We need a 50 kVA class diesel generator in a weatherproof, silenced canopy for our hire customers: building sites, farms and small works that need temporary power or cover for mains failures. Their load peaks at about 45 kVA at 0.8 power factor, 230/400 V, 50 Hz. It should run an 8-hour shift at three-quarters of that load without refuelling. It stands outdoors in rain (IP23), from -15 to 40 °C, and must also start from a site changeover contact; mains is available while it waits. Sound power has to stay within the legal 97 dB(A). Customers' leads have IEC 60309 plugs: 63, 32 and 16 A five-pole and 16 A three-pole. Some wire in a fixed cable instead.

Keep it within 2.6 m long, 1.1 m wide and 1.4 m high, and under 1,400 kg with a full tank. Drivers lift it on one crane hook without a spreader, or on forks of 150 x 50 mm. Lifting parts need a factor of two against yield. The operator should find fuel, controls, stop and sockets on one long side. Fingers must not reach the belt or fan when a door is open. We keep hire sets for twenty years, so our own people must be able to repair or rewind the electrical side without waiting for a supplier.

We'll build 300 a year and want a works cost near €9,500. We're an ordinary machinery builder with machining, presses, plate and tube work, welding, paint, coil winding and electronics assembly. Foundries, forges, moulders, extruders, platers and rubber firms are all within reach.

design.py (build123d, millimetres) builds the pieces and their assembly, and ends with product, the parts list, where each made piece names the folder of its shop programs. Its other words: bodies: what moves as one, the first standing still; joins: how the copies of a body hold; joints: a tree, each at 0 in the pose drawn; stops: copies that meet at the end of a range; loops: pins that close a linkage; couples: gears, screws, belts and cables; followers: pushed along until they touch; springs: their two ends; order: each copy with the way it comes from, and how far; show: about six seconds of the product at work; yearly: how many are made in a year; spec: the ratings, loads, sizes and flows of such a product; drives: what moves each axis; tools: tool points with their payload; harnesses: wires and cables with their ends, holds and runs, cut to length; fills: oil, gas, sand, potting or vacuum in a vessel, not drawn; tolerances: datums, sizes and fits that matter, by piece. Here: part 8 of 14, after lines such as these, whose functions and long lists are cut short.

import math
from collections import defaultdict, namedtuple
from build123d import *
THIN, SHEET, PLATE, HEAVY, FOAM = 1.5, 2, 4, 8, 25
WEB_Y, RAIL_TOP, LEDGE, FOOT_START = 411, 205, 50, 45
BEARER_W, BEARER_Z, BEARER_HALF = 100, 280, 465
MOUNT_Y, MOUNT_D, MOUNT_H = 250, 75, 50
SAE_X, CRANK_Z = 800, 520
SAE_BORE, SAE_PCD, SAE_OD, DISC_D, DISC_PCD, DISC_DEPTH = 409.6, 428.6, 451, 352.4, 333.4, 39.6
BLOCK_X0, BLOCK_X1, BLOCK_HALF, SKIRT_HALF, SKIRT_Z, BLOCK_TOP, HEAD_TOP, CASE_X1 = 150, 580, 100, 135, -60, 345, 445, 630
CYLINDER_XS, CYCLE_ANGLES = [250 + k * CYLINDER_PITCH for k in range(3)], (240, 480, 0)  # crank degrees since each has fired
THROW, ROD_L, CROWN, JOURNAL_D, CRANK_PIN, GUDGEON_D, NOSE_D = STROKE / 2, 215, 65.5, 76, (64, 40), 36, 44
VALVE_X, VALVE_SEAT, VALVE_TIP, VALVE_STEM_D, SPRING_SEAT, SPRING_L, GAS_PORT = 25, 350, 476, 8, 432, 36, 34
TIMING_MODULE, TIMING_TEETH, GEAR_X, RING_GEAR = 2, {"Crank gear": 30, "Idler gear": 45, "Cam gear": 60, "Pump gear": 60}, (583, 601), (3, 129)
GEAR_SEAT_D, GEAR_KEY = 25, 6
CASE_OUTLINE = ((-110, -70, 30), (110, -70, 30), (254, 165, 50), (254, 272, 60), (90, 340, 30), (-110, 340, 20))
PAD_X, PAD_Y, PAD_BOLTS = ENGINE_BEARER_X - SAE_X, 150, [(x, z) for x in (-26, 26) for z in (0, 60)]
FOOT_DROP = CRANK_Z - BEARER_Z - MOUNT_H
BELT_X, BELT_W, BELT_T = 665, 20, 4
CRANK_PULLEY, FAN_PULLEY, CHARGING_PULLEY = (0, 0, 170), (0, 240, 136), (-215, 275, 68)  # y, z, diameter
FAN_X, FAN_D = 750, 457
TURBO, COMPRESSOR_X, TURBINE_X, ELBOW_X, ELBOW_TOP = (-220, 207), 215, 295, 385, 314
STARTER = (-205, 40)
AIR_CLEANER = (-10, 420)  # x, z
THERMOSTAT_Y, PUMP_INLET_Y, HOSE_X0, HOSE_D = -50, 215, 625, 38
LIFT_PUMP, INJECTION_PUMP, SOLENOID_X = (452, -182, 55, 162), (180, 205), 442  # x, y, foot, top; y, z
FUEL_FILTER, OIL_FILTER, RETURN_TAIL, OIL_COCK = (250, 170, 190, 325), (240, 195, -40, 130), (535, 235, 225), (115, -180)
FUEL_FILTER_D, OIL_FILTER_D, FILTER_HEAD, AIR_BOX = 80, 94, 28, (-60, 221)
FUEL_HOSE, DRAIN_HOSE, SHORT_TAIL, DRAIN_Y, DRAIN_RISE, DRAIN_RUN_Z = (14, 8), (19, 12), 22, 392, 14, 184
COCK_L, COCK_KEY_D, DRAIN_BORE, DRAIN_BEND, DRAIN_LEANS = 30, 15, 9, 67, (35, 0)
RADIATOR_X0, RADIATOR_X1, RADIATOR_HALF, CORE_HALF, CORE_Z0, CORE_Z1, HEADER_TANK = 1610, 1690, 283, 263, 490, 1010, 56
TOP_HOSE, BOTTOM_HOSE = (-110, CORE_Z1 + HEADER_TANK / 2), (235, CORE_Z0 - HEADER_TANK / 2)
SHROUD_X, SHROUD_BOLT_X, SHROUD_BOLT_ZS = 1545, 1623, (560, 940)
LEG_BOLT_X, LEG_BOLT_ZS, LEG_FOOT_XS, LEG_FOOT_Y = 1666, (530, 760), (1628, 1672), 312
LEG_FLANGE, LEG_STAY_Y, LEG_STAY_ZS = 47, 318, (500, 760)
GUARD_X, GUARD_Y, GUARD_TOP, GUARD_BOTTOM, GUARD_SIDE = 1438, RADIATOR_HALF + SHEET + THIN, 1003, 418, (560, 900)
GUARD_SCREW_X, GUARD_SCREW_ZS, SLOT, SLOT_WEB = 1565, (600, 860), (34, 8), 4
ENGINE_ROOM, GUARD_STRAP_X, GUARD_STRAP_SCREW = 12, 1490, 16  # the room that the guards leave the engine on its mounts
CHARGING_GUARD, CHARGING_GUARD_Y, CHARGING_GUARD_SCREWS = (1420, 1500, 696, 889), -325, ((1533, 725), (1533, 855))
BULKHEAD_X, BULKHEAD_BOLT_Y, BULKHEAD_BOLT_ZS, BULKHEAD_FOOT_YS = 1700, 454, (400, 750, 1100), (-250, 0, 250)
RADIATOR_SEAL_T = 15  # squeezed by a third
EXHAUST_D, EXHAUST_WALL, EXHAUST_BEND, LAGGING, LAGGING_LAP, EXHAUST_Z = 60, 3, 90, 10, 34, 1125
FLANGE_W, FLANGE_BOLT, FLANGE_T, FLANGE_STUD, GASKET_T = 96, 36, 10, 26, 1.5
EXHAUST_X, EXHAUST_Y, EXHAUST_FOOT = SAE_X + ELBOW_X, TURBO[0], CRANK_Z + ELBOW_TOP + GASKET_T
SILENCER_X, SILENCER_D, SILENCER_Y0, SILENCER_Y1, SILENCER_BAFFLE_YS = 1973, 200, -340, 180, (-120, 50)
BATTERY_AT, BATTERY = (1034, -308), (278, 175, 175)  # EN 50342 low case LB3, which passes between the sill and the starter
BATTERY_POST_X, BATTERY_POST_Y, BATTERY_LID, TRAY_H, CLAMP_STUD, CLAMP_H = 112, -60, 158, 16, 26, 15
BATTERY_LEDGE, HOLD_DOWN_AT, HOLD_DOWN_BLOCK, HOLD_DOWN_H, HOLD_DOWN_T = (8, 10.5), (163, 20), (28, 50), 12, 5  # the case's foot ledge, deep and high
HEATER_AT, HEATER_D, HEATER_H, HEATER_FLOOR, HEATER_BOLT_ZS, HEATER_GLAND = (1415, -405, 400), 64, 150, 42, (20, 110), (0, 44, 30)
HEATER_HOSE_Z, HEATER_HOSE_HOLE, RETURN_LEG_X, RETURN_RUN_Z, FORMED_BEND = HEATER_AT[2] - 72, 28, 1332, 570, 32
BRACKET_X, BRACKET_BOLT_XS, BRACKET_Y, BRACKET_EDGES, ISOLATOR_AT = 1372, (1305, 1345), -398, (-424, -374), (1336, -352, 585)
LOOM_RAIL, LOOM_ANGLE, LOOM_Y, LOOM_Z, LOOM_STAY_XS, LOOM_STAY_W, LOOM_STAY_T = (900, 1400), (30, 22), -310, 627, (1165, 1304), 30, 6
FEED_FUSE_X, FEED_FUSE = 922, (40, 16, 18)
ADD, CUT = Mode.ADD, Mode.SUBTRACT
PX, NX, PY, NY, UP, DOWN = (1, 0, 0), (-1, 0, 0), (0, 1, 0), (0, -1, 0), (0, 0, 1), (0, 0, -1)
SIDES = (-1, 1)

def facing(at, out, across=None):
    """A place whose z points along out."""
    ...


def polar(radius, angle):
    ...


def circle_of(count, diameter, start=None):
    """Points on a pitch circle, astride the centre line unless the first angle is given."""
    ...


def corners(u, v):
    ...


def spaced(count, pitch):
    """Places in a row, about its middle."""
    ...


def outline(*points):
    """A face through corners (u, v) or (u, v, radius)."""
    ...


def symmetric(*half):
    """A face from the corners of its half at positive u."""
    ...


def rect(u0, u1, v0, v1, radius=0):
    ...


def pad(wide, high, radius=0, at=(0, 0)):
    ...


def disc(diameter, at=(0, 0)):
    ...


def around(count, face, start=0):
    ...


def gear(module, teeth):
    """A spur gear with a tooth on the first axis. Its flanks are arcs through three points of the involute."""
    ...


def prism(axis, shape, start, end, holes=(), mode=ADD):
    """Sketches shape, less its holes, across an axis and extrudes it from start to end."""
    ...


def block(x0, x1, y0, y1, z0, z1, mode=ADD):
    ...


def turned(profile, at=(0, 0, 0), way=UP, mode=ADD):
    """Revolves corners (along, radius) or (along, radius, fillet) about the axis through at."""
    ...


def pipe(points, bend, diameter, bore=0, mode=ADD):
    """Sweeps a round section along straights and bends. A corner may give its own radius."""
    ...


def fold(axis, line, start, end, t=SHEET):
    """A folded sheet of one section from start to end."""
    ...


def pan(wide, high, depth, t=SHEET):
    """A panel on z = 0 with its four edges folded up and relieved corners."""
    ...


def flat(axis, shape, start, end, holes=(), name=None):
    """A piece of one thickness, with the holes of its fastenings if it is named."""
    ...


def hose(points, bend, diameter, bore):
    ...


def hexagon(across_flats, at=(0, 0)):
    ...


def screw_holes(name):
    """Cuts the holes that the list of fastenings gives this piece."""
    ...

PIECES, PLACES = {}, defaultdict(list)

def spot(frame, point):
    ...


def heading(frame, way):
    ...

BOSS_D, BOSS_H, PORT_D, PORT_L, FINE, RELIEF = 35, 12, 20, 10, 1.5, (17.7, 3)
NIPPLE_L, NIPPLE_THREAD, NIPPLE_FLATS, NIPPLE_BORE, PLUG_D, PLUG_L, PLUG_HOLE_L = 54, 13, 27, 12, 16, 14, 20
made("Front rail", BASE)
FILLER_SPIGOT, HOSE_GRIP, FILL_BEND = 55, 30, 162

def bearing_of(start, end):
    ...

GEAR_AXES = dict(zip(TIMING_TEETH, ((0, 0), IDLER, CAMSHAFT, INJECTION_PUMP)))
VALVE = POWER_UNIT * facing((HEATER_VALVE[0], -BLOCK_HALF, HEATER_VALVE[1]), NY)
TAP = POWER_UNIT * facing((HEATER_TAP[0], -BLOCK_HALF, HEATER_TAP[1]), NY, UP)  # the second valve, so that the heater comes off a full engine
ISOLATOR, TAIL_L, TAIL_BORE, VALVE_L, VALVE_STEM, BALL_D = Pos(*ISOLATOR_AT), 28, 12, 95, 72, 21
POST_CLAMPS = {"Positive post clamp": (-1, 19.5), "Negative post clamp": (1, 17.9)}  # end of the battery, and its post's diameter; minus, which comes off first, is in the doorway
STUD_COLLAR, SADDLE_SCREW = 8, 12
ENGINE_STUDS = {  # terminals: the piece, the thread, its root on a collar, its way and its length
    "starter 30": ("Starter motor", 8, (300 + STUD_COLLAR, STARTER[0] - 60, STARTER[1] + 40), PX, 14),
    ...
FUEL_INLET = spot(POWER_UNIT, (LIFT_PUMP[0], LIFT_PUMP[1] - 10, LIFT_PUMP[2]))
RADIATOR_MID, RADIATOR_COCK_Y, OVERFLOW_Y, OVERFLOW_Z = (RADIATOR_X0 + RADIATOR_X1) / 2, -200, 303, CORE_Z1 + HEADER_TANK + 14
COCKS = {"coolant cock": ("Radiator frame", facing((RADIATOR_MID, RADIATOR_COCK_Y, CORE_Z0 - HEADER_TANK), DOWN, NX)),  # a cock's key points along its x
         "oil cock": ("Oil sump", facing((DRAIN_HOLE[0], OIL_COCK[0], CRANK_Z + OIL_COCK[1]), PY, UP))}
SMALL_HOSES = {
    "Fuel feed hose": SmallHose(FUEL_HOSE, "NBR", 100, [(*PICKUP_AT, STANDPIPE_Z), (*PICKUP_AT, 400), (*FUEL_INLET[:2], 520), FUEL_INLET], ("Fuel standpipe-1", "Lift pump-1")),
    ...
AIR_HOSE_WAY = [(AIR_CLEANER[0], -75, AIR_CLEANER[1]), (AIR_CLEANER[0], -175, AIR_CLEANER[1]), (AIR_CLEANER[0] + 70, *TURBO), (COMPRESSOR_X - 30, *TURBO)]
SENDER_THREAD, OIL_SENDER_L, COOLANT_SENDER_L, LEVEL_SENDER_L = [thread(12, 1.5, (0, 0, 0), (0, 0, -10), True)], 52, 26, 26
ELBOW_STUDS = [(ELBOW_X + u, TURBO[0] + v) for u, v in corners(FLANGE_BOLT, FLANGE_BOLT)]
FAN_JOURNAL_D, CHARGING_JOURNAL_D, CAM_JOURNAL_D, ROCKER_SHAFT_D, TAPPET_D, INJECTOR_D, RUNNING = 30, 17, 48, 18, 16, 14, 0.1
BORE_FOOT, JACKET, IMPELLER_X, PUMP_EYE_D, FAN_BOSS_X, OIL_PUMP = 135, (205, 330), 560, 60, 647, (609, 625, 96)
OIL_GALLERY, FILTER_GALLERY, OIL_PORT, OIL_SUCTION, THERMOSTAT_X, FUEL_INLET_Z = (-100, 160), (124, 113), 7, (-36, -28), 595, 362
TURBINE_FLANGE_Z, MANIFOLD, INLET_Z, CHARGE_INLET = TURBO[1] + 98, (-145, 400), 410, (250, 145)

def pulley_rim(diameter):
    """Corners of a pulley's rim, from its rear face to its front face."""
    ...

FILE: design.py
def drain_boss(cock):
    """The tapped boss for a drain cock, behind the wall."""
    name, seat = COCKS[cock]
    seat = PLACES[name][0].inverse() * seat
    for radius, mode in ((PLUG_D / 2 + 6, ADD), (PLUG_D / 2, CUT)):
        turned([(-PORT_L, 0), (-PORT_L, radius), (0, radius), (0, 0)], spot(seat, (0, 0, 0)), heading(seat, UP), mode)


def make_oil_sump():
    top, half, wall = SKIRT_Z - 10, OIL_COCK[0], 6
    with BuildPart() as room:
        prism("Y", outline((166, SKIRT_Z), (176, -209, 19), (397, -209, 19), (447, -154, 31), (559, -154, 19), (566, SKIRT_Z)), wall - half, half - wall)
        fillet([edge for edge in room.edges() if abs(edge.center().Y) > half - wall - 1 and edge.center().Z < top], 15 - wall)
    with BuildPart() as piece:
        prism("Y", outline((160, top), (170, -215, 25), (400, -215, 25), (450, -160, 25), (565, -160, 25), (572, top)), -half, half)
        fillet([edge for edge in piece.edges() if abs(edge.center().Y) > half - 1 and edge.center().Z < top - 1], 15)
        prism("Z", rect(BLOCK_X0, BLOCK_X1, -SKIRT_HALF, SKIRT_HALF, 10), top, SKIRT_Z)
        prism("Z", [hexagon(13, ((BLOCK_X0 + BLOCK_X1) / 2 + x, s * (SKIRT_HALF - 9))) for x in spaced(6, 76) for s in SIDES], top - 5, top)
        add(room.part, mode=CUT)
        drain_boss("oil cock")
    return piece.part


def make_timing_case():
    """With the water pump's inlet and bearing, and the oil pump's pocket."""
    inlet, plenum, (duct_x0, duct_x1, pump_d) = BOTTOM_HOSE[1] - CRANK_Z, (178, 102), OIL_PUMP
    water_way = [(604, *plenum), (604, PUMP_INLET_Y, 60), (604, PUMP_INLET_Y, inlet), (HOSE_X0 + HOSE_GRIP, PUMP_INLET_Y, inlet)]
    cover_bolts = ((-92, -50), (92, -50), (-95, 90), (-92, 320), (80, 322), (235, 250), (235, 175), (145, 25))
    with BuildPart() as piece:
        prism("X", outline(*CASE_OUTLINE), BLOCK_X1, CASE_X1)
        prism("X", disc(70, FAN_PULLEY[:2]), CASE_X1, FAN_BOSS_X)
        prism("X", [hexagon(13, at) for at in cover_bolts], CASE_X1, CASE_X1 + 3)
        pipe(water_way, 20.5, HOSE_D)
        prism("X", [disc(TIMING_MODULE * teeth + 12, GEAR_AXES[name]) for name, teeth in TIMING_TEETH.items()], GEAR_X[0] - 1, GEAR_X[1] + 3, mode=CUT)
        prism("X", [disc(d + 1, at) for d, at in zip((JOURNAL_D, GEAR_SEAT_D, CAM_JOURNAL_D, GEAR_SEAT_D), GEAR_AXES.values())], BLOCK_X1, GEAR_X[0] + 1, mode=CUT)
        pipe(water_way, 20.5, HOSE_D - 6, mode=CUT)
        prism("X", disc(40, plenum), BLOCK_X1 + 6, duct_x1, mode=CUT)
        prism("X", Pos(*plenum) * rect(0, math.dist(plenum, FAN_PULLEY[:2]), -19, 19).rotate(Axis.Z, bearing_of(plenum, FAN_PULLEY)), duct_x0, duct_x1, mode=CUT)
        prism("X", disc(PUMP_EYE_D, FAN_PULLEY[:2]), BLOCK_X1, duct_x1, mode=CUT)
        prism("X", [disc(pump_d), rect(0, math.hypot(*FILTER_GALLERY), -4, 4).rotate(Axis.Z, bearing_of((0, 0), FILTER_GALLERY))], duct_x0, duct_x1, mode=CUT)
        prism("X", [disc(12, at) for at in (OIL_SUCTION, FILTER_GALLERY)], BLOCK_X1, duct_x1, mode=CUT)
        prism("X", [disc(NOSE_D + RUNNING), disc(FAN_JOURNAL_D + RUNNING, FAN_PULLEY[:2])], BLOCK_X1, FAN_BOSS_X, mode=CUT)
    return piece.part


def make_fan_pulley():
    """On one shaft with the water pump's impeller."""
    r, rim, axis = FAN_JOURNAL_D / 2, pulley_rim(FAN_PULLEY[2]), FAN_PULLEY[:2]
    with BuildPart() as piece:
        turned([(IMPELLER_X, 0), (IMPELLER_X, 34), (IMPELLER_X + 3, 34), (IMPELLER_X + 3, r), (rim[0][0], r), *rim, (rim[-1][0], 32), (FAN_X - 22, 32), (FAN_X - 22, 0)], (0, *axis), PX)
        prism("X", [Pos(*axis) * vane for vane in around(6, rect(r - 2, 33, -1.5, 1.5))], IMPELLER_X + 3, BLOCK_X1 - 1)
    return piece.part


def make_cooling_fan():
    """Seven pusher blades. The top one runs toward +y with its leading edge on the engine's side, so the air goes to the radiator."""
    hub, blades = 72, 7
    with BuildPart() as blade:
        for radius, chord, pitch in ((hub - 12, 60, 40), (FAN_D / 2 - 6, 100, 24)):
            with BuildSketch(Plane.XY.offset(radius)):
                Rectangle(4, chord, rotation=pitch)
        loft(ruled=True)
    with BuildPart() as piece:
        turned([(-22, 0), (-22, hub, 4), (22, hub, 4), (22, 0)], (FAN_X, *FAN_PULLEY[:2]), PX)
        add([Pos(FAN_X, *FAN_PULLEY[:2]) * Rot(k * 360 / blades, 0, 0) * blade.part for k in range(blades)])
    return piece.part


def make_fan_belt():
    def run(grow):
        wheels, spans = [(Vector(y, z), d / 2 + grow) for y, z, d in (CRANK_PULLEY, FAN_PULLEY, CHARGING_PULLEY)], []
        for (a, ra), (b, rb) in zip(wheels, wheels[1:] + wheels[:1]):
            out = (b - a).normalized().rotate(Axis.Z, -math.degrees(math.acos((ra - rb) / (b - a).length)))
            spans.append((a + out * ra, b + out * rb))
        return Face(Wire([edge for (start, end), (onward, _) in zip(spans, spans[1:] + spans[:1])
                          for edge in (Edge.make_line(start, end), Edge.make_tangent_arc(end, end - start, onward))]))

    return flat("X", run(BELT_T), BELT_X - BELT_W / 2, BELT_X + BELT_W / 2, [run(0)])


def make_charging_alternator():
    y, z, _ = CHARGING_PULLEY
    with BuildPart() as piece:
        turned([(500, 0), (500, 48, 8), (525, 50), (525, 62, 6), (624, 62, 14), (624, 15), (648, 15), (648, 0)], (0, y, z), PX)
        for x0, x1 in ((530, 560), (595, 614)):  # cooling slots
            prism("X", [Pos(y, z) * slot for slot in around(14, rect(55, 65, -6, 6))], x0, x1, mode=CUT)
        prism("X", outline((y, z - 40), (y + 30, z - 85, 12), (-110, z - 85), (-110, z - 55), (y + 45, z - 20)), 585, 620)  # foot
        prism("X", outline((y + 20, z + 45), (y + 15, z + 80, 10), (-BLOCK_HALF, z + 104), (-BLOCK_HALF, z + 86)), 590, 598)  # tensioning link
        prism("X", rect(y, -110, z - 42, z + 42), 614, 624)  # front bracket
        ties = [(y + u, z + v) for u, v in circle_of(4, 124)]
        prism("X", [disc(14, at) for at in ties], 562, 593)
        prism("X", [hexagon(8, at) for at in ties], 558, 562)
        terminal_studs("Charging alternator")
        prism("X", disc(CHARGING_JOURNAL_D + 0.1, (y, z)), 600, 648, mode=CUT)
    return piece.part


def make_charging_pulley():
    r, rim = CHARGING_JOURNAL_D / 2, pulley_rim(CHARGING_PULLEY[2])
    with BuildPart() as piece:
        turned([(602, 0), (602, r), (rim[0][0], r), *rim, (rim[-1][0], 0)], (0, *CHARGING_PULLEY[:2]), PX)
        prism("X", hexagon(22, CHARGING_PULLEY), rim[-1][0], rim[-1][0] + 8)
    return piece.part


CHARGE_OUTLET, CHARGE_KNEE, TURBO_SHAFT_D = (COMPRESSOR_X, TURBO[0] - 22, TURBO[1] + 118), (COMPRESSOR_X - 30, TURBO[0] - 92, 545), 10
CHARGE_WAY = (Vector(CHARGE_KNEE) - Vector(CHARGE_OUTLET)).normalized()


def make_exhaust_manifold():
    (y, z), x0, x1 = MANIFOLD, CYLINDER_XS[0] - 35, CYLINDER_XS[-1] + 35
    way = [(TURBINE_X, y, z), (TURBINE_X, TURBO[0], z - 10), (TURBINE_X, TURBO[0], TURBINE_FLANGE_Z)]
    with BuildPart() as piece:
        turned([(x0, 0), (x0, 32, 25), (x1, 32, 25), (x1, 0)], (0, y, z), PX)
        prism("Y", [disc(46, (x, z)) for x in CYLINDER_XS], y, -BLOCK_HALF)
        prism("Y", [pad(92, 56, 18, (x, z)) for x in CYLINDER_XS], -BLOCK_HALF - 12, -BLOCK_HALF)
        pipe(way, 42, 56)
        prism("Z", pad(76, 96, 14, (TURBINE_X, TURBO[0])), TURBINE_FLANGE_Z, TURBINE_FLANGE_Z + 14)
        prism("Z", [hexagon(13, (TURBINE_X + u, TURBO[0] + v)) for u, v in corners(27, 37)], TURBINE_FLANGE_Z + 14, TURBINE_FLANGE_Z + 22)
        prism("Y", [hexagon(13, (x + s * 34, z + s * 14)) for x in CYLINDER_XS for s in SIDES], -BLOCK_HALF - 18, -BLOCK_HALF - 12)
        turned([(x0 + 6, 0), (x0 + 6, 26, 10), (x1 - 6, 26, 10), (x1 - 6, 0)], (0, y, z), PX, CUT)
        prism("Y", [disc(GAS_PORT, (x, z)) for x in CYLINDER_XS], y, -BLOCK_HALF, mode=CUT)
        pipe(way, 42, 40, mode=CUT)
    return piece.part


def make_turbine_housing():
    """With the bearing housing, its V-band and its oil drain."""
    x, (y, z), back, drain_x = TURBINE_X, TURBO, COMPRESSOR_X + 22, COMPRESSOR_X + 37
    throat = [(x, y, TURBINE_FLANGE_Z), (x, y, TURBINE_FLANGE_Z - 22), (x, y - 42, z + 34), (x, y - 42, z)]
    with BuildPart() as piece:
        turned([(back, 0), (back, 30), (x - 36, 30), (x - 36, 46, 2), (x - 28, 46), (x - 28, 68, 20), (x + 28, 68, 26), (x + 28, 0)], (0, y, z), PX)
        pipe(throat, 30, 50)
        prism("Y", disc(20, (x + 10, z)), y - 72, y - 50)  # the waste gate's boss, lever and nut
        prism("Y", pad(12, 34, 5, (x + 10, z - 11)), y - 75, y - 72)
        prism("Y", hexagon(8, (x + 10, z)), y - 79, y - 75)
        prism("Z", pad(76, 96, 14, (x, y)), TURBINE_FLANGE_Z - 12, TURBINE_FLANGE_Z)
        pipe([(drain_x - 4, y, z), (drain_x - 4, y + 12, z - 62), (drain_x - 4, -SKIRT_HALF - 25, 105), (drain_x - 4, -SKIRT_HALF, 105)], 20, 18)
        pipe(throat, 30, 36, mode=CUT)
        turned([(back, 0), (back, TURBO_SHAFT_D / 2), (x - 21, TURBO_SHAFT_D / 2), (x - 21, 62, 14), (x + 21, 62, 20), (x + 21, 27), (x + 28, 27), (x + 28, 0)], (0, y, z), PX, CUT)
    return piece.part


def make_turbo_rotor():
    """Compressor wheel and turbine wheel on one shaft; straight blades"""
    r, wheels = TURBO_SHAFT_D / 2, ((COMPRESSOR_X + 14, -1), (TURBINE_X - 19, 1))
    (cold, _), (hot, _) = wheels
    with BuildPart() as blades:
        prism("Y", [outline((x + s, 3), (x + s, 32), (x + s * 10, 32), (x + s * 20, 24), (x + s * 40, 24), (x + s * 40, 3)) for x, s in wheels], -0.75, 0.75)
    with BuildPart() as piece:
        turned([(cold - 44, 0), (cold - 44, 7), (cold - 16, 9), (cold - 3, 33), (cold, 33), (cold, r), (hot, r), (hot, 33), (hot + 3, 33), (hot + 16, 9), (hot + 44, 7), (hot + 44, 0)],
               (0, *TURBO), PX)
        add([Pos(0, *TURBO) * Rot(k * 40, 0, 0) * blades.part for k in range(9)])
    return piece.part


def make_compressor_housing():
    x, (y, z) = COMPRESSOR_X, TURBO
    way = [(x, y + 12, z + 42), tuple(Vector(CHARGE_OUTLET) - CHARGE_WAY * 25), CHARGE_OUTLET]
    with BuildPart() as piece:
        turned([(x - 55, 0), (x - 55, 30), (x - 24, 30), (x - 24, 68, 22), (x + 16, 68), (x + 16, 72), (x + 22, 72), (x + 22, 0)], (0, y, z), PX)
        prism("X", [hexagon(10, (y + u, z + v)) for u, v in circle_of(6, 124, 0)], x + 22, x + 26)
        pipe(way, 30, 40)
        turned([(x - 55, 0), (x - 55, 26), (x - 19, 26), (x - 19, 63, 17), (x + 17, 63), (x + 17, TURBO_SHAFT_D / 2), (x + 22, TURBO_SHAFT_D / 2), (x + 22, 0)], (0, y, z), PX, CUT)
        pipe(way, 30, 32, mode=CUT)
    return piece.part


def make_exhaust_elbow():
    y, z = TURBO
    way = [(TURBINE_X + 28, y, z), (ELBOW_X, y, z), (ELBOW_X, y, ELBOW_TOP)]
    with BuildPart() as piece:
        pipe(way, 46, 68)
        prism("X", pad(100, 104, 14, TURBO), TURBINE_X + 28, TURBINE_X + 40)
        prism("Z", pad(FLANGE_W, FLANGE_W, 12, (ELBOW_X, y)), ELBOW_TOP - 18, ELBOW_TOP)
        prism("Z", [disc(8, at) for at in ELBOW_STUDS], ELBOW_TOP, ELBOW_TOP + FLANGE_STUD)
        prism("X", [hexagon(13, (y + u, z + v)) for u, v in corners(38, 40)], TURBINE_X + 40, TURBINE_X + 46)
        prism("Y", pad(34, 52, 6, (ELBOW_X - 4, z + 44)), y - 40, y)  # cast pad
        pipe(way, 46, EXHAUST_D - 2 * EXHAUST_WALL, mode=CUT)
        screw_holes("Exhaust elbow")
    return piece.part


def make_charge_pipe():
    with BuildPart() as piece:
        pipe([CHARGE_OUTLET, CHARGE_KNEE, (*CHARGE_INLET, 535), (*CHARGE_INLET, HEAD_TOP - 5)], 52, 42, 39)
        pipe([CHARGE_OUTLET, tuple(Vector(CHARGE_OUTLET) + CHARGE_WAY * 20)], 0, 48, 34)  # coupling
        add(facing(CHARGE_OUTLET, CHARGE_WAY, CHARGE_WAY.cross(Vector(NY))) * Pos(0, 0, 10) * clip(47.8))  # its clip, drawn tight
        prism("Z", pad(76, 46, 20, CHARGE_INLET), HEAD_TOP - 5, HEAD_TOP + 3, [disc(36, CHARGE_INLET)])
        prism("Z", [hexagon(10, (CHARGE_INLET[0] + s * 30, CHARGE_INLET[1])) for s in SIDES], HEAD_TOP + 3, HEAD_TOP + 8)
    return piece.part


def terminal_studs(name):
    for piece, d, root, way, long in ENGINE_STUDS.values():
        if piece == name:
            turned([(-STUD_COLLAR, 0), (-STUD_COLLAR, d - 1), (0, d - 1), (0, d / 2), (long, d / 2), (long, 0)], root, way)


def make_starter_motor():
    y, z = STARTER
    with BuildPart() as piece:
        turned([(BLOCK_X0, 0), (BLOCK_X0, 56), (165, 56), (180, 46), (350, 46), (350, 48), (375, 48, 10), (375, 0)], (0, y, z), PX)
        turned([(175, 0), (175, 27, 8), (300, 27, 4), (300, 0)], (0, y - 48, z + 45), PX)  # solenoid
        prism("X", disc(14, STARTER), 72, BLOCK_X0)
        prism("X", Pos(y, z) * gear(RING_GEAR[0], 10), 96, 114)  # pinion, drawn back from the ring gear
        ties = [(y + u, z + v) for u, v in circle_of(2, 98, 205)]
        prism("X", [disc(7, at) for at in ties], 165, 362)
        prism("X", [disc(14, at) for at in ties], 350, 362)
        prism("X", [hexagon(8, at) for at in ties], 362, 367)
        terminal_studs("Starter motor")
    return piece.part


def make_injection_pump():
    """Rotary. Fuel fills the governor's housing, and what is not injected goes back."""
    (y, z), (tail_x, tail_y, tail_z) = INJECTION_PUMP, RETURN_TAIL
    spill = [(tail_x, y, z + 55), (tail_x, tail_y, z + 55), (tail_x, tail_y, tail_z - SHORT_TAIL)]
    with BuildPart() as piece:
        turned([(420, 0), (420, 28, 5), (460, 28), (460, 40, 5), (565, 40), (565, 44), (BLOCK_X1, 44), (BLOCK_X1, 0)], (0, y, z), PX)
        prism("Z", pad(85, 56, 10, (510, y)), z, z + 80)  # governor
        prism("Z", disc(24, (SOLENOID_X, y)), z, z + 50)  # stop solenoid, and its socket
        prism("Z", pad(17, 16, 4, (SOLENOID_X, y)), z + 50, z + 62)
        prism("Z", [disc(18, (510, y)), pad(46, 10, 5, (528, y))], z + 80, z + 86)  # speed lever, set and sealed
        pipe(spill, 14, FUEL_HOSE[1])
        pipe(spill, 14, 6, mode=CUT)
        for k, x in enumerate(CYLINDER_XS):  # injector pipes
            top = (x + VALVE_X, BLOCK_HALF + 22 + 8 * k, FUEL_INLET_Z)
            way = [(426, y + 10, z - 14 + 14 * k), (365 + 10 * k, y + 10, z - 14 + 14 * k), (365 + 10 * k, y + 10, 300 + 10 * k), top, (top[0], BLOCK_HALF, top[2])]
            pipe(way, 12, 6)
            prism("Y", hexagon(19, top[::2]), BLOCK_HALF, BLOCK_HALF + 12)
            pipe(way, 12, 2, mode=CUT)
        prism("Z", pad(75, 46, 5, (510, y)), z + 20, z + 75, mode=CUT)
        prism("Y", disc(6, (495, z + 55)), y, y + 28, mode=CUT)
        prism("X", disc(42, INJECTION_PUMP), 425, 480, mode=CUT)
        prism("X", disc(GEAR_SEAT_D, INJECTION_PUMP), BLOCK_X1 - 50, BLOCK_X1, mode=CUT)
    return piece.part


def canister(x, y, z0, z1, diameter, wall_y):
    """A filter bowl under a head that stands on the engine's side."""
    r = diameter / 2
    with BuildPart() as piece:
        turned([(z0, 0), (z0, r, 10), (z1 - 32, r), (z1 - 32, r + 2), (z1 - 26, r + 2), (z1 - 26, r - 4), (z1, r - 4, 5), (z1, 0)], (x, y, 0))
        prism("Y", pad(40, 22, 4, (x, z1 - 13)), y, wall_y)
    return piece.part


def make_lift_pump():
    """Electric, with the inlet's tail under its bowl and a socket on its head."""
    x, y, foot, top = LIFT_PUMP
    with BuildPart() as piece:
        add(canister(*LIFT_PUMP, 48, -SKIRT_HALF))
        prism("Z", disc(FUEL_HOSE[1], (x, FUEL_INLET[1])), foot - SHORT_TAIL, foot + 1, [disc(6, (x, FUEL_INLET[1]))])
        prism("Y", pad(17, 16, 4, (x, top - 16)), y - 30, y)
        pipe([(x, FUEL_INLET[1], foot), (x, FUEL_INLET[1], top - 40), (x, y + 9, top - 40), (x, y + 9, foot)], 8, 6, mode=CUT)
    return piece.part


def make_lift_pump_pipe():
    """Under the sump to the fuel filter"""
    (x, y, foot, _), (filter_x, filter_y, _, top) = LIFT_PUMP, FUEL_FILTER
    return hose([(x, y + 9, foot), (x, y + 9, -185), (x, 205, -185), (x, 205, 150), (315, filter_y + 10, 150), (315, filter_y, top - 15), (filter_x + 36, filter_y, top - 15)], 20, 8, 6)


def make_filter_pipe():
    """From the fuel filter to the injection pump"""
    (x, y, _, top), (pump_y, pump_z) = FUEL_FILTER, INJECTION_PUMP
    return hose([(x, y, top), (x, y, top + 25), (x + 70, 240, top + 25), (495, 240, top + 25), (495, 240, pump_z + 55), (495, pump_y + 28, pump_z + 55)], 20, 8, 6)


def make_turbo_oil_pipe():
    x, (y, z) = COMPRESSOR_X + 33, TURBO
    return hose([(x, y, z + 30), (x, y, z + 78), (x, -150, z + 78), (x, -135, z + 40), (x, -BLOCK_HALF - 8, z + 40)], 14, 8, 6)


def bowl(x, y, z0, z1, diameter):
    turned([(z0 + 1, 0), (z0 + 1, diameter / 2 - 1, 9), (z1 - FILTER_HEAD, diameter / 2 - 1), (z1 - FILTER_HEAD, 0)], (x, y, 0), mode=CUT)


def pleats(outside, bore, at):
    """The section of a paper element."""
    return Pos(*at) * (outline(*[polar(outside / 2 - k % 2 * (outside - bore) / 3, 10 * k) for k in range(36)]) - disc(bore))


def filter_element(x, y, z0, z1, diameter):
    return flat("Z", pleats(diameter - 22, 22, (x, y)), z0 + 1, z1 - FILTER_HEAD)


def make_fuel_filter():
    """Fuel enters round the element and leaves from its core."""
    x, y, _, top = FUEL_FILTER
    with BuildPart() as piece:
        add(canister(*FUEL_FILTER, FUEL_FILTER_D, BLOCK_HALF + 8))
        bowl(*FUEL_FILTER, FUEL_FILTER_D)
        prism("X", disc(6, (y, top - 15)), x + 28, x + FUEL_FILTER_D / 2, mode=CUT)
        prism("Z", disc(7, (x + 31, y)), top - FILTER_HEAD, top - 11, mode=CUT)
        prism("Z", disc(6, (x, y)), top - FILTER_HEAD, top, mode=CUT)
    return piece.part


def make_fuel_filter_element():
    return filter_element(*FUEL_FILTER, FUEL_FILTER_D)


def make_oil_filter():
    """Full flow: from the pump's gallery round the element, and from its core to the bearings."""
    x, y, _, top = OIL_FILTER
    with BuildPart() as piece:
        add(canister(*OIL_FILTER, OIL_FILTER_D, SKIRT_HALF))
        bowl(*OIL_FILTER, OIL_FILTER_D)
        for s, end in zip(SIDES, (y, y - 37)):
            pipe([(x + s * OIL_PORT, SKIRT_HALF, FILTER_GALLERY[1]), (x + s * OIL_PORT, end, FILTER_GALLERY[1]), (x + s * OIL_PORT, end, top - FILTER_HEAD - 1)], 6, 9, mode=CUT)
        screw_holes("Oil filter")
    return piece.part


def make_oil_filter_element():
    return filter_element(*OIL_FILTER, OIL_FILTER_D)


def make_air_cleaner():
    x, z = AIR_CLEANER
    with BuildPart() as piece:
        turned([(-100, 0), (-100, 30), (-70, 30), (-70, 85, 12), (170, 85), (170, 90), (225, 90, 20), (225, 0)], (x, 0, z), PY)
        prism("X", disc(64, (120, z)), x - 125, x)  # inlet
        prism("Y", outline((x + 20, z - 70), (45, SAE_OD / 2 + 5), (105, SAE_OD / 2 + 5), (x + 70, z - 30)), 10, 70)  # bracket
        prism("Y", disc(178, AIR_CLEANER), 20, 60)
        turned([(-100, 0), (-100, 26), (AIR_BOX[0], 26), (AIR_BOX[0], 82), (AIR_BOX[1], 82, 16), (AIR_BOX[1], 0)], (x, 0, z), PY, CUT)
        prism("X", disc(56, (120, z)), x - 125, x, mode=CUT)
    return piece.part


def make_air_filter_element():
    return flat("Y", pleats(130, 66, AIR_CLEANER), *AIR_BOX)


def make_air_hose():
    return hose(AIR_HOSE_WAY, 70, 70, 60)


def make_air_hose_clip():
    return clip(70)


def sender(body, long):
    """Thread, hexagon, body and the socket for its plug."""
    with BuildPart() as piece:
        turned([(-10, 0), (-10, 6), (8, 6), (8, body / 2), (long - 10, body / 2, 2), (long - 10, 0)])
        prism("Z", hexagon(19), 0, 8)
        prism("Z", pad(17, 16, 4), long - 12, long)
    return piece.part


def make_oil_pressure_sender():
    return sender(44, OIL_SENDER_L)


def make_coolant_temperature_sender():
    return sender(15, COOLANT_SENDER_L)


def make_small_hose(name):
    row = SMALL_HOSES[name]
    return hose(row.way, row.bend, *row.size)


def make_drain_elbow():
    """Welded tight behind the hole in the rail. To drain, a hose's nipple takes the place of the plug, and the cock is opened"""
    web = WEB_Y - DRAIN_Y
    with BuildPart() as piece:
        turned([(-9, 0), (-9, 12, 3), (web - 5, 12), (web - 5, 20), (web, 20), (web, 0)], way=PY)
        prism("Z", hexagon(15), 0, DRAIN_RISE)
        prism("Z", disc(DRAIN_HOSE[1]), DRAIN_RISE, DRAIN_RISE + SHORT_TAIL)
        prism("Z", disc(DRAIN_BORE), 0, DRAIN_RISE + SHORT_TAIL, mode=CUT)
        turned([(-5, 0), (-5, 7), (web - 12, 7), (web - 12, PLUG_D / 2), (web, PLUG_D / 2), (web, 0)], way=PY, mode=CUT)
    return piece.part


def make_drain_cock():
    with BuildPart() as piece:
        prism("Z", disc(PLUG_D), -PORT_L, 0)
        prism("Z", pad(22, 22, 4), 0, COCK_L)
        prism("Z", disc(DRAIN_HOSE[1]), COCK_L, COCK_L + SHORT_TAIL)
        prism("Z", disc(DRAIN_BORE), -PORT_L, COCK_L + SHORT_TAIL, mode=CUT)
        prism("X", disc(COCK_KEY_D, (0, COCK_L / 2)), -11, 11, mode=CUT)
    return piece.part


def make_drain_cock_key():
    """Drawn shut."""
    r = (COCK_KEY_D - 0.06) / 2
    with BuildPart() as piece:
        turned([(-14, 0), (-14, 9), (-11.03, 9), (-11.03, r), (11.03, r), (11.03, 9), (15, 9), (15, 0)], (0, 0, COCK_L / 2), PX)
        prism("Z", rect(13, 30, -13, 13, 4), COCK_L / 2 - 2.5, COCK_L / 2 + 2.5)
        prism("Y", disc(DRAIN_BORE, (0, COCK_L / 2)), -r, r, mode=CUT)
    return piece.part


def make_hose_holder():
    """Keeps the overflow hose on the radiator's leg"""
    leg, hose_d = RADIATOR_HALF + PLATE - OVERFLOW_Y, FUEL_HOSE[0]
    return flat("Z", [rect(-8, 8, leg, leg + 2), rect(-3, 3, leg, 0), disc(hose_d + 4)], -8, 8, [disc(hose_d), rect(-hose_d, 0, -6.2, 6.2)])


def make_engine_foot():
    reach = MOUNT_Y - PAD_Y
    with BuildPart() as piece:
        fold("X", [(-42, 0), (reach, 0, 10), (reach, FOOT_DROP + 85)], -BEARER_W / 2, BEARER_W / 2, HEAVY)
        screw_holes("Engine foot")
    return piece.part


def make_engine_foot_gusset():
    wall, clip = MOUNT_Y - PAD_Y - HEAVY, 14
    shape = outline((-30, HEAVY), (wall - clip, HEAVY), (wall, HEAVY + clip), (wall, 165), (wall - 10, 165), (-30, HEAVY + 10))
    return flat("X", shape, -PLATE / 2, PLATE / 2)


# ======================================================================================================================
# Cooling and guards
# ======================================================================================================================
FAN_Z, CORE_MID, TUBE_DEPTH = CRANK_Z + FAN_PULLEY[1], (CORE_Z0 + CORE_Z1) / 2, 58


def make_radiator_frame():
    """Two header tanks and the side members."""
    top, wall, stubs = CORE_Z1 + HEADER_TANK, 3, (TOP_HOSE, BOTTOM_HOSE)
    with BuildPart() as piece:
        prism("X", rect(-RADIATOR_HALF, RADIATOR_HALF, CORE_Z0 - HEADER_TANK, top, 10), RADIATOR_X0, RADIATOR_X1, [rect(-CORE_HALF, CORE_HALF, CORE_Z0, CORE_Z1)])
        prism("X", [disc(HOSE_D, at) for at in stubs], RADIATOR_X0 - HOSE_GRIP, RADIATOR_X0)
        turned([(0, 0), (0, 20), (24, 20), (24, 30), (36, 30, 5), (36, 0)], (RADIATOR_MID, 0, top))  # pressure cap
        prism("Y", disc(FUEL_HOSE[1], (RADIATOR_MID, OVERFLOW_Z)), 0, 32 + SHORT_TAIL, [disc(6, (RADIATOR_MID, OVERFLOW_Z))])
        prism("X", [pad(2 * (RADIATOR_HALF - wall), HEADER_TANK - 2 * wall, 10 - wall, (0, z)) for _, z in stubs], RADIATOR_X0 + wall, RADIATOR_X1 - wall, mode=CUT)
        prism("Z", pad(TUBE_DEPTH, 2 * (CORE_HALF - wall), 0, (RADIATOR_MID, 0)), CORE_Z0 - wall, CORE_Z1 + wall, mode=CUT)
        prism("X", [disc(HOSE_D - 4, at) for at in stubs], RADIATOR_X0 - HOSE_GRIP, RADIATOR_X0 + wall, mode=CUT)
        prism("Z", disc(32, (RADIATOR_MID, 0)), top - wall, top + 8, mode=CUT)
        drain_boss("coolant cock")
        screw_holes("Radiator frame")
    return piece.part


def make_radiator_core():
    """Flat tubes with the air ways between them."""
    tubes, pitch = 42, 12
    with BuildPart() as piece:
        prism("X", rect(-CORE_HALF, CORE_HALF, CORE_Z0, CORE_Z1), RADIATOR_X0 + 8, RADIATOR_X1 - 8, [pad(7, CORE_Z1 - CORE_Z0 - 10, 0, (y, CORE_MID)) for y in spaced(tubes + 1, pitch)])
        prism("Z", [pad(TUBE_DEPTH, 3, 0, (RADIATOR_MID, y)) for y in spaced(tubes, pitch)], CORE_Z0, CORE_Z1, mode=CUT)
    return piece.part


def make_radiator_seal():
    return flat("X", rect(-RADIATOR_HALF, RADIATOR_HALF, CORE_Z0 - 20, CORE_Z1 + 20), BULKHEAD_X - RADIATOR_SEAL_T, BULKHEAD_X, [rect(-CORE_HALF, CORE_HALF, CORE_Z0, CORE_Z1)])


def radiator_leg(s, name):
    """Its flange is bolted to the bulkhead, which stays the radiator sideways"""
    x0, x1, knee, top, y = RADIATOR_X0 - 2, RADIATOR_X1, CORE_Z0 - 70, LEG_BOLT_ZS[1] + 25, s * RADIATOR_HALF
    with BuildPart() as piece:
        fold("X", [(y, knee), (y, BEARER_Z), (s * (LEG_FOOT_Y + 18), BEARER_Z)], x0, x1, s * PLATE)
        prism("Y", outline((x0, knee), (x1, knee), (x1, top), (LEG_BOLT_X - 24, top, 8), (LEG_BOLT_X - 24, knee + 60)), y, y + s * PLATE)
        fold("Z", [(x1, y), (BULKHEAD_X, y), (BULKHEAD_X, y + s * LEG_FLANGE)], knee, top, s * PLATE)
        screw_holes(name)
    return piece.part


def make_front_radiator_leg():
    return radiator_leg(-1, "Front radiator leg")


def make_rear_radiator_leg():
    return radiator_leg(1, "Rear radiator leg")


def make_fan_shroud():
    with BuildPart() as piece:
        add(facing((SHROUD_X, 0, CORE_MID), PX) * pan(2 * (RADIATOR_HALF + SHEET), CORE_Z1 - CORE_Z0 + 2 * SHEET, RADIATOR_X0 - SHROUD_X))
        for s in SIDES:
            prism("Y", rect(RADIATOR_X0, SHROUD_BOLT_X + 14, CORE_Z0 + 20, CORE_Z1 - 20), s * RADIATOR_HALF, s * (RADIATOR_HALF + SHEET))
        prism("X", disc(FAN_D + 20, (0, FAN_Z)), SHROUD_X, SHROUD_X + SHEET, mode=CUT)
        screw_holes("Fan shroud")
    return piece.part


def make_shroud_apron():
    """Closes the fan guard under the shroud"""
    top, half = CORE_Z0 - SHEET, 188
    with BuildPart() as piece:
        fold("Y", [(SHROUD_X, top - 14), (SHROUD_X, top), (SHROUD_X + 24, top)], -half, half, -SHEET)
        prism("X", symmetric((96, GUARD_BOTTOM - SHEET, 5), (half, top - 14)), SHROUD_X, SHROUD_X + SHEET)
    return piece.part


def guard_line(s):
    return [(s * 1, GUARD_TOP), (s * 170, GUARD_TOP), (s * GUARD_Y, GUARD_SIDE[1]), (s * GUARD_Y, GUARD_SIDE[0]), (s * 90, GUARD_BOTTOM), (s * 1, GUARD_BOTTOM)]


def slot_field(u0, u1, v0, v1):
    """Upright slots in staggered columns, too narrow for a finger."""
    long, wide = SLOT
    step_u, step_v, slots = wide + SLOT_WEB, long + SLOT_WEB, []
    for i in range(int((u1 - u0 - wide) / step_u) + 1):
        for j in range(int((v1 - v0) / step_v) + 2):
            start = v0 + (j - i % 2 / 2) * step_v
            u, low, high = u0 + i * step_u, max(start, v0), min(start + long, v1)
            if high - low > wide + 2:
                slots.append(rect(u, u + wide, low, high, wide / 2))
    return slots


def fan_guard(s, name):
    """All its faces are slotted, as the fan draws through it."""
    line, margin, screwed = [Vector(0, *corner) for corner in guard_line(s)], 9, 32
    with BuildPart() as piece:
        fold("X", guard_line(s), GUARD_X, SHROUD_X - 1, -s * THIN)
        prism("Y", rect(SHROUD_X - 1, GUARD_SCREW_X + 15, GUARD_SIDE[0] + 15, GUARD_SIDE[1] - 15), s * (GUARD_Y - THIN), s * GUARD_Y)
        for k, (start, end) in enumerate(zip(line, line[1:])):
            last_x = SHROUD_X - (22 if (s, k) == (-1, 2) else 7)  # short of the charging alternator guard's screws
            with BuildSketch(Plane(start, x_dir=PX, z_dir=Vector(PX).cross(end - start))):
                add(slot_field(GUARD_X + 7, last_x, margin if k else screwed, (end - start).length - margin))
            extrude(amount=THIN, both=True, mode=CUT)
        screw_holes(name)
    return piece.part

def make_guard_strap():
    """Joins the two fan guards"""
    return flat("Z", pad(60, 2 * GUARD_STRAP_SCREW + 26, 5), 0, SHEET, name="Guard strap")


def make_front_fan_guard():
    return fan_guard(-1, "Front fan guard")


def make_rear_fan_guard():
    return fan_guard(1, "Rear fan guard")


def belt_guard(s):
    """Closes the fan guard round the timing case, which moves freely in the opening; the front one is slit for the charging alternator's shaft."""
    charging_y, charging_z, slit = CHARGING_PULLEY[0], CRANK_Z + CHARGING_PULLEY[1], 15 + ENGINE_ROOM
    shape = outline(*guard_line(s)) - Pos(0, CRANK_Z) * Face(outline(*CASE_OUTLINE).outer_wire().offset_2d(ENGINE_ROOM - 2))
    if s < 0:
        shape -= rect(charging_y - slit, 0, charging_z - slit, charging_z + slit, slit)
    shape = shape.face()
    field = Face(shape.outer_wire().offset_2d(-SLOT_WEB))
    slots = slot_field(*sorted((s * 8, s * (GUARD_Y - 6.5))), GUARD_BOTTOM + 8, GUARD_TOP - 8)
    return flat("X", shape, GUARD_X - THIN, GUARD_X, [slot for slot in slots if all(field.is_inside(corner) for corner in slot.vertices())])


def make_front_belt_guard():
    return belt_guard(-1)


def make_rear_belt_guard():
    return belt_guard(1)


def make_charging_alternator_guard():
    x0, x1, z0, z1 = CHARGING_GUARD
    y, seat = CHARGING_GUARD_Y, -GUARD_Y - THIN
    with BuildPart() as piece:
        fold("Z", [(x0, y), (x1, y), (x1, seat), (SHROUD_X, seat)], z0, z1 - 2.25 * THIN, THIN)
        fold("X", [(seat - 2, z1), (y, z1), (y, z1 - 20)], x0, x1 - 2.25 * THIN, THIN)
        prism("Y", slot_field(x0 + 24, x1 - 8, z0 + 8, z1 - 8), y, y + THIN, mode=CUT)
        screw_holes("Charging alternator guard")
    return piece.part


def coolant_hose(engine_y, radiator):
    x0, (y, z), straight = SAE_X + HOSE_X0, radiator, 52
    return hose([(x0, engine_y, z), (x0 + straight, engine_y, z), (RADIATOR_X0 - straight, y, z), (RADIATOR_X0, y, z)], 55, HOSE_D + 8, HOSE_D)


def make_top_hose():
    return coolant_hose(THERMOSTAT_Y, TOP_HOSE)


def make_bottom_hose():
    return coolant_hose(PUMP_INLET_Y, BOTTOM_HOSE)


def clip(diameter):
    """A band, and the housing of its screw."""
    band, housing = 0.6, (diameter / 2 + 3.6, 0)
    with BuildPart() as piece:
        prism("Z", disc(diameter + 2 * band), -4.5, 4.5, [disc(diameter)])
        prism("Y", pad(6.8, 7, 2, housing), -6, 6, [disc(5.4, housing)])
        prism("Y", hexagon(6, housing), 6, 7.5)
    return piece.part


def make_hose_clip():
    return clip(HOSE_D + 8)


# ======================================================================================================================
# Battery, heater and loom rail
# ======================================================================================================================
TRAY_HALF, HOLD_DOWN_TOE = BATTERY[1] / 2 + 1, HOLD_DOWN_AT[0] - BATTERY[0] / 2 + BATTERY_LEDGE[0] - 0.5


def make_battery():
    """Posts to EN 50342: 19.5 and 17.9 at the foot, taper 1 in 9."""
    long, wide, high = BATTERY
    with BuildPart() as piece:
        prism("Z", pad(long, wide, 6), 0, BATTERY_LID)
        chamfer(piece.edges().group_by(Axis.Z)[0], 2)
        prism("Z", [pad(2 * BATTERY_LEDGE[0], wide - 50, 3, (s * long / 2, 0)) for s in SIDES], BATTERY_LEDGE[1], BATTERY_LID - 25, mode=CUT)  # ledges below, grips above
        prism("Z", rect(-long / 2, long / 2, -30, wide / 2, 6), BATTERY_LID, high)
        for s, foot in POST_CLAMPS.values():
            turned(battery_post(foot), (s * BATTERY_POST_X, BATTERY_POST_Y, BATTERY_LID))
    return piece.part


def battery_post(foot):
    return [(0, 0), (0, foot / 2), (17, (foot - 17 / 9) / 2), (17, 0)]


def make_post_clamp(name):
    """A slit ring with its pinch bolt, and the stud for the cable's lug."""
    with BuildPart() as piece:
        prism("Z", [disc(27), rect(-24, 0, -6, 6), rect(0, CLAMP_STUD + 9, -9, 9, 4)], 4, CLAMP_H, [rect(-24, 0, -1, 1)])
        prism("Y", disc(6, (-19, 9.5)), -12, 6)
        for s in SIDES:
            prism("Y", hexagon(10, (-19, 9.5)), s * 6, s * 10)
        prism("Z", disc(8, (CLAMP_STUD, 0)), CLAMP_H, CLAMP_H + 14)
        turned(battery_post(POST_CLAMPS[name][1]), mode=CUT)
    return piece.part


def make_post_boot():
    """Open toward the cable; its two beads snap under the clamp's ring"""
    back, front, half, high = -26, CLAMP_STUD + 14, 13.5, CLAMP_H + 16
    with BuildPart() as piece:
        prism("X", symmetric((half + THIN, 2), (half + THIN, high + THIN, 7)), back - THIN, front)
        prism("X", symmetric((half, 2), (half - 0.8, 3.5), (half - 0.8, 4), (half, 4), (half, high, 7 - THIN)), back, front, mode=CUT)
    return piece.part


def make_battery_tray():
    """To change the battery: take off the hold-down in the doorway, draw the case from under the other, lift it over the sill and swing it out end first."""
    end, tongue = BATTERY[0] / 2 - 6, HOLD_DOWN_AT[0] + HOLD_DOWN_BLOCK[0] / 2 + PLATE
    with BuildPart() as piece:
        fold("X", [(-TRAY_HALF, TRAY_H), (-TRAY_HALF, 0), (TRAY_HALF, 0), (TRAY_HALF, TRAY_H)], -end, end, -SHEET)
        prism("Z", pad(2 * tongue, HOLD_DOWN_BLOCK[1] + 2 * PLATE, PLATE, (0, HOLD_DOWN_AT[1])), -SHEET, 0)
    return piece.part


def hold_down_block(name=None):
    """Welded on the tray, and tapped for the hold-down's bolt"""
    return flat("Z", pad(*HOLD_DOWN_BLOCK, 3), -HOLD_DOWN_H, 0, name=name)


def make_hold_down_block():
    return hold_down_block("Hold-down block")


def make_battery_hold_down():
    """Its toe lies over the battery's foot ledge, and stops the case endwise"""
    long, wide = HOLD_DOWN_BLOCK
    return flat("Z", rect(-long / 2, HOLD_DOWN_TOE, -wide / 2, wide / 2, 2), 0, HOLD_DOWN_T, name="Battery hold-down")


def make_battery_pad():
    """Squeezed by a quarter between the hold-down's toe and the ledge"""
    return flat("Z", rect(HOLD_DOWN_TOE - 14, HOLD_DOWN_TOE - 1, 2 - HOLD_DOWN_BLOCK[1] / 2, HOLD_DOWN_BLOCK[1] / 2 - 2), -SHEET, 0)


def make_coolant_heater():
    """Cold water enters under the terminal room, and rises warm through the chamber."""
    r, shoulder, bore = HEATER_D / 2, HEATER_H - 20, TAIL_BORE / 2
    with BuildPart() as piece:
        prism("Z", hexagon(HEATER_D - 4), 0, shoulder)
        turned([(-TAIL_L, 0), (-TAIL_L, 8), (shoulder, 8), (shoulder, r - 4), (HEATER_H, 12), (HEATER_H, 8), (HEATER_H + TAIL_L, 8), (HEATER_H + TAIL_L, 0)])
        block(BRACKET_X - HEATER_AT[0], 0, -12, 12, 5, HEATER_H - 25)
        prism("Y", hexagon(17, HEATER_GLAND[::2]), 0, HEATER_GLAND[1])
        turned([(-TAIL_L, 0), (-TAIL_L, bore), (HEATER_FLOOR, bore), (HEATER_FLOOR, r - 8), (shoulder, r - 8), (HEATER_H - 2, bore), (HEATER_H + TAIL_L, bore), (HEATER_H + TAIL_L, 0)], mode=CUT)
        screw_holes("Coolant heater")
    return piece.part


def make_heater_element():
    """A tubular hairpin, brazed into the chamber's floor"""
    return hose([(0, s * 14, z) for s, z in ((-1, HEATER_FLOOR), (-1, HEATER_H - 26), (1, HEATER_H - 26), (1, HEATER_FLOOR))], 13, 8.5, 0)


def make_heater_valve():
    with BuildPart() as piece:
        prism("Z", disc(16), -10, VALVE_L + TAIL_L)
        prism("Z", hexagon(22), 0, 10)
        prism("Z", hexagon(26), 2 * VALVE_STEM - VALVE_L, VALVE_L)
        with Locations((0, 0, VALVE_STEM)):
            Sphere(BALL_D / 2, mode=CUT)
        prism("Y", disc(8, (0, VALVE_STEM)), 0, 13, mode=CUT)
        prism("Z", disc(TAIL_BORE), -10, VALVE_L + TAIL_L, mode=CUT)
    return piece.part


def stem_flats():
    return disc(8, (0, VALVE_STEM)) & pad(5.5, 10, 0, (0, VALVE_STEM))


def make_heater_valve_ball():
    """With its stem, which is riveted over the lever"""
    with BuildPart() as piece:
        with Locations((0, 0, VALVE_STEM)):
            Sphere(BALL_D / 2)
        prism("Y", disc(8, (0, VALVE_STEM)), 0, 13.1)
        prism("Y", stem_flats(), 13.1, 22)
        prism("Y", disc(12, (0, VALVE_STEM)), 22, 25)
        prism("Z", disc(TAIL_BORE), 0, VALVE_L, mode=CUT)
    return piece.part


def make_heater_valve_lever():
    arm = [(17, 6), (22, 6), (38, 28), (48, 88, 2), (42, 89, 2), (32, 30)]
    with BuildPart() as piece:
        prism("Y", disc(18, (0, VALVE_STEM)), 13.1, 22)
        prism("X", Pos(0, VALVE_STEM) * outline(*arm), -9, 9)
        prism("Y", stem_flats(), 13, 22, mode=CUT)
    return piece.part


def make_heater_flow_hose():
    (x, y, z), (hx, hy, hz) = spot(VALVE, (0, 0, VALVE_L + 2)), HEATER_AT
    return hose([(x, y, z), (x, hy - 66, z), (hx, hy, hz + HEATER_H + 70), (hx, hy, hz + HEATER_H + 2)], 180, 24, 16)


def make_heater_return_hose():
    """It arches over the battery's way out and comes down close to the heater. Only the U under the heater is formed; the rest bends freely."""
    (x, y, z), (hx, hy, hz) = spot(TAP, (0, 0, VALVE_L + 2)), HEATER_AT
    return hose([(x, y, z), (x, hy, z), (x, hy, RETURN_RUN_Z), (RETURN_LEG_X, hy, RETURN_RUN_Z, 85),
                 (RETURN_LEG_X, hy, HEATER_HOSE_Z, FORMED_BEND), (hx, hy, HEATER_HOSE_Z, FORMED_BEND), (hx, hy, hz - 2)], 115, 24, 16)


def make_heater_hose_clip():
    return clip(24)


def make_fuel_hose_clip():
    return clip(FUEL_HOSE[0])


def make_drain_hose_clip():
    return clip(DRAIN_HOSE[0])


def make_heater_bracket():
    """Stands on the engine bearer and carries the heater and, on its shelf, the battery isolator."""
    (x, y, top), (y0, y1), shelf, knee = ISOLATOR_AT, BRACKET_EDGES, 40, HEATER_AT[2] + HEATER_BOLT_ZS[1] + 15
    with BuildPart() as piece:
        fold("Y", [(BRACKET_BOLT_XS[0] - 16, BEARER_Z), (BRACKET_X, BEARER_Z), (BRACKET_X, HEATER_AT[2])], y0, y1, PLATE)
        prism("X", outline((y0, HEATER_AT[2]), (y1, HEATER_AT[2]), (y + shelf, knee - 50), (y + shelf, knee), (y0, knee, 8)), BRACKET_X - PLATE, BRACKET_X)
        fold("Y", [(BRACKET_X, knee), (BRACKET_X, top), (x - 30, top)], y - shelf, y + shelf, PLATE)
        prism("X", disc(HEATER_HOSE_HOLE, (HEATER_AT[1], HEATER_HOSE_Z)), BRACKET_X - PLATE, BRACKET_X, mode=CUT)
        prism("Z", disc(38, (x, y)), top - PLATE, top, mode=CUT)
        screw_holes("Heater bracket")
    return piece.part


def make_heater_bracket_gusset():
    """Takes a hand's pull on the isolator. Above its foot it is narrow, to leave the doorway to the battery"""
    long, high, rib, foot, toe, clip = 75, 195, 32, 55, 12, 6
    return flat("Y", outline((-long, 0), (-clip, 0), (0, clip), (0, high), (-toe, high, 5), (-rib, foot, 20), (-long, toe, 5)), -PLATE, 0)


def make_battery_isolator():
    with BuildPart() as piece:
        prism("Z", pad(40, 68, 18), 0, 5)
        turned([(-30, 0), (-30, 18), (0, 18), (0, 12), (25, 12), (25, 5.05), (12, 5.05), (12, 7.1), (8.9, 7.1), (8.9, 0)])
        terminal_studs("Battery isolator")
        screw_holes("Battery isolator")
    return piece.part


def make_battery_isolator_key():
    with BuildPart() as piece:
        turned([(9, 0), (9, 7), (11.9, 7), (11.9, 5), (34, 5), (34, 0)])
        prism("Y", rect(-12, 34, 30, 48, 4), -3, 3)
    return piece.part


def make_loom_rail():
    with BuildPart() as piece:
        fold("X", [(0, LOOM_ANGLE[1]), (0, 0), (LOOM_ANGLE[0], 0)], *LOOM_RAIL)
        screw_holes("Loom rail")
    return piece.part


def make_feed_fuse_holder():
    """Hangs under the loom rail, and guards the wire from the starter to the control box. Its cap pulls off downward"""
    long, wide, high = FEED_FUSE
    with BuildPart() as piece:
        prism("Z", pad(long, wide, 3), 0, high)
        prism("Z", pad(long - 12, wide - 2, 4), high, high + 12)
        fillet(piece.edges().group_by(Axis.Z)[-1], 2)
        screw_holes("Feed fuse holder")
    return piece.part


def make_loom_stay():
    with BuildPart() as piece:
        fold("X", [(0, 36), (0, -LOOM_STAY_T), (LOOM_Y + SKIRT_HALF + 4, -LOOM_STAY_T)], -LOOM_STAY_W / 2, LOOM_STAY_W / 2, -LOOM_STAY_T)
        screw_holes("Loom stay")
    return piece.part


# ======================================================================================================================
# Exhaust
# ======================================================================================================================
EXHAUST_BORE, SILENCER_BORE, WELD_PLAY = EXHAUST_D - 2 * EXHAUST_WALL, SILENCER_D - 2 * SHEET, 0.2


def riser_way(start, end):
    return [(EXHAUST_X, EXHAUST_Y, EXHAUST_FOOT + start), (EXHAUST_X, EXHAUST_Y, EXHAUST_Z), (end, EXHAUST_Y, EXHAUST_Z)]
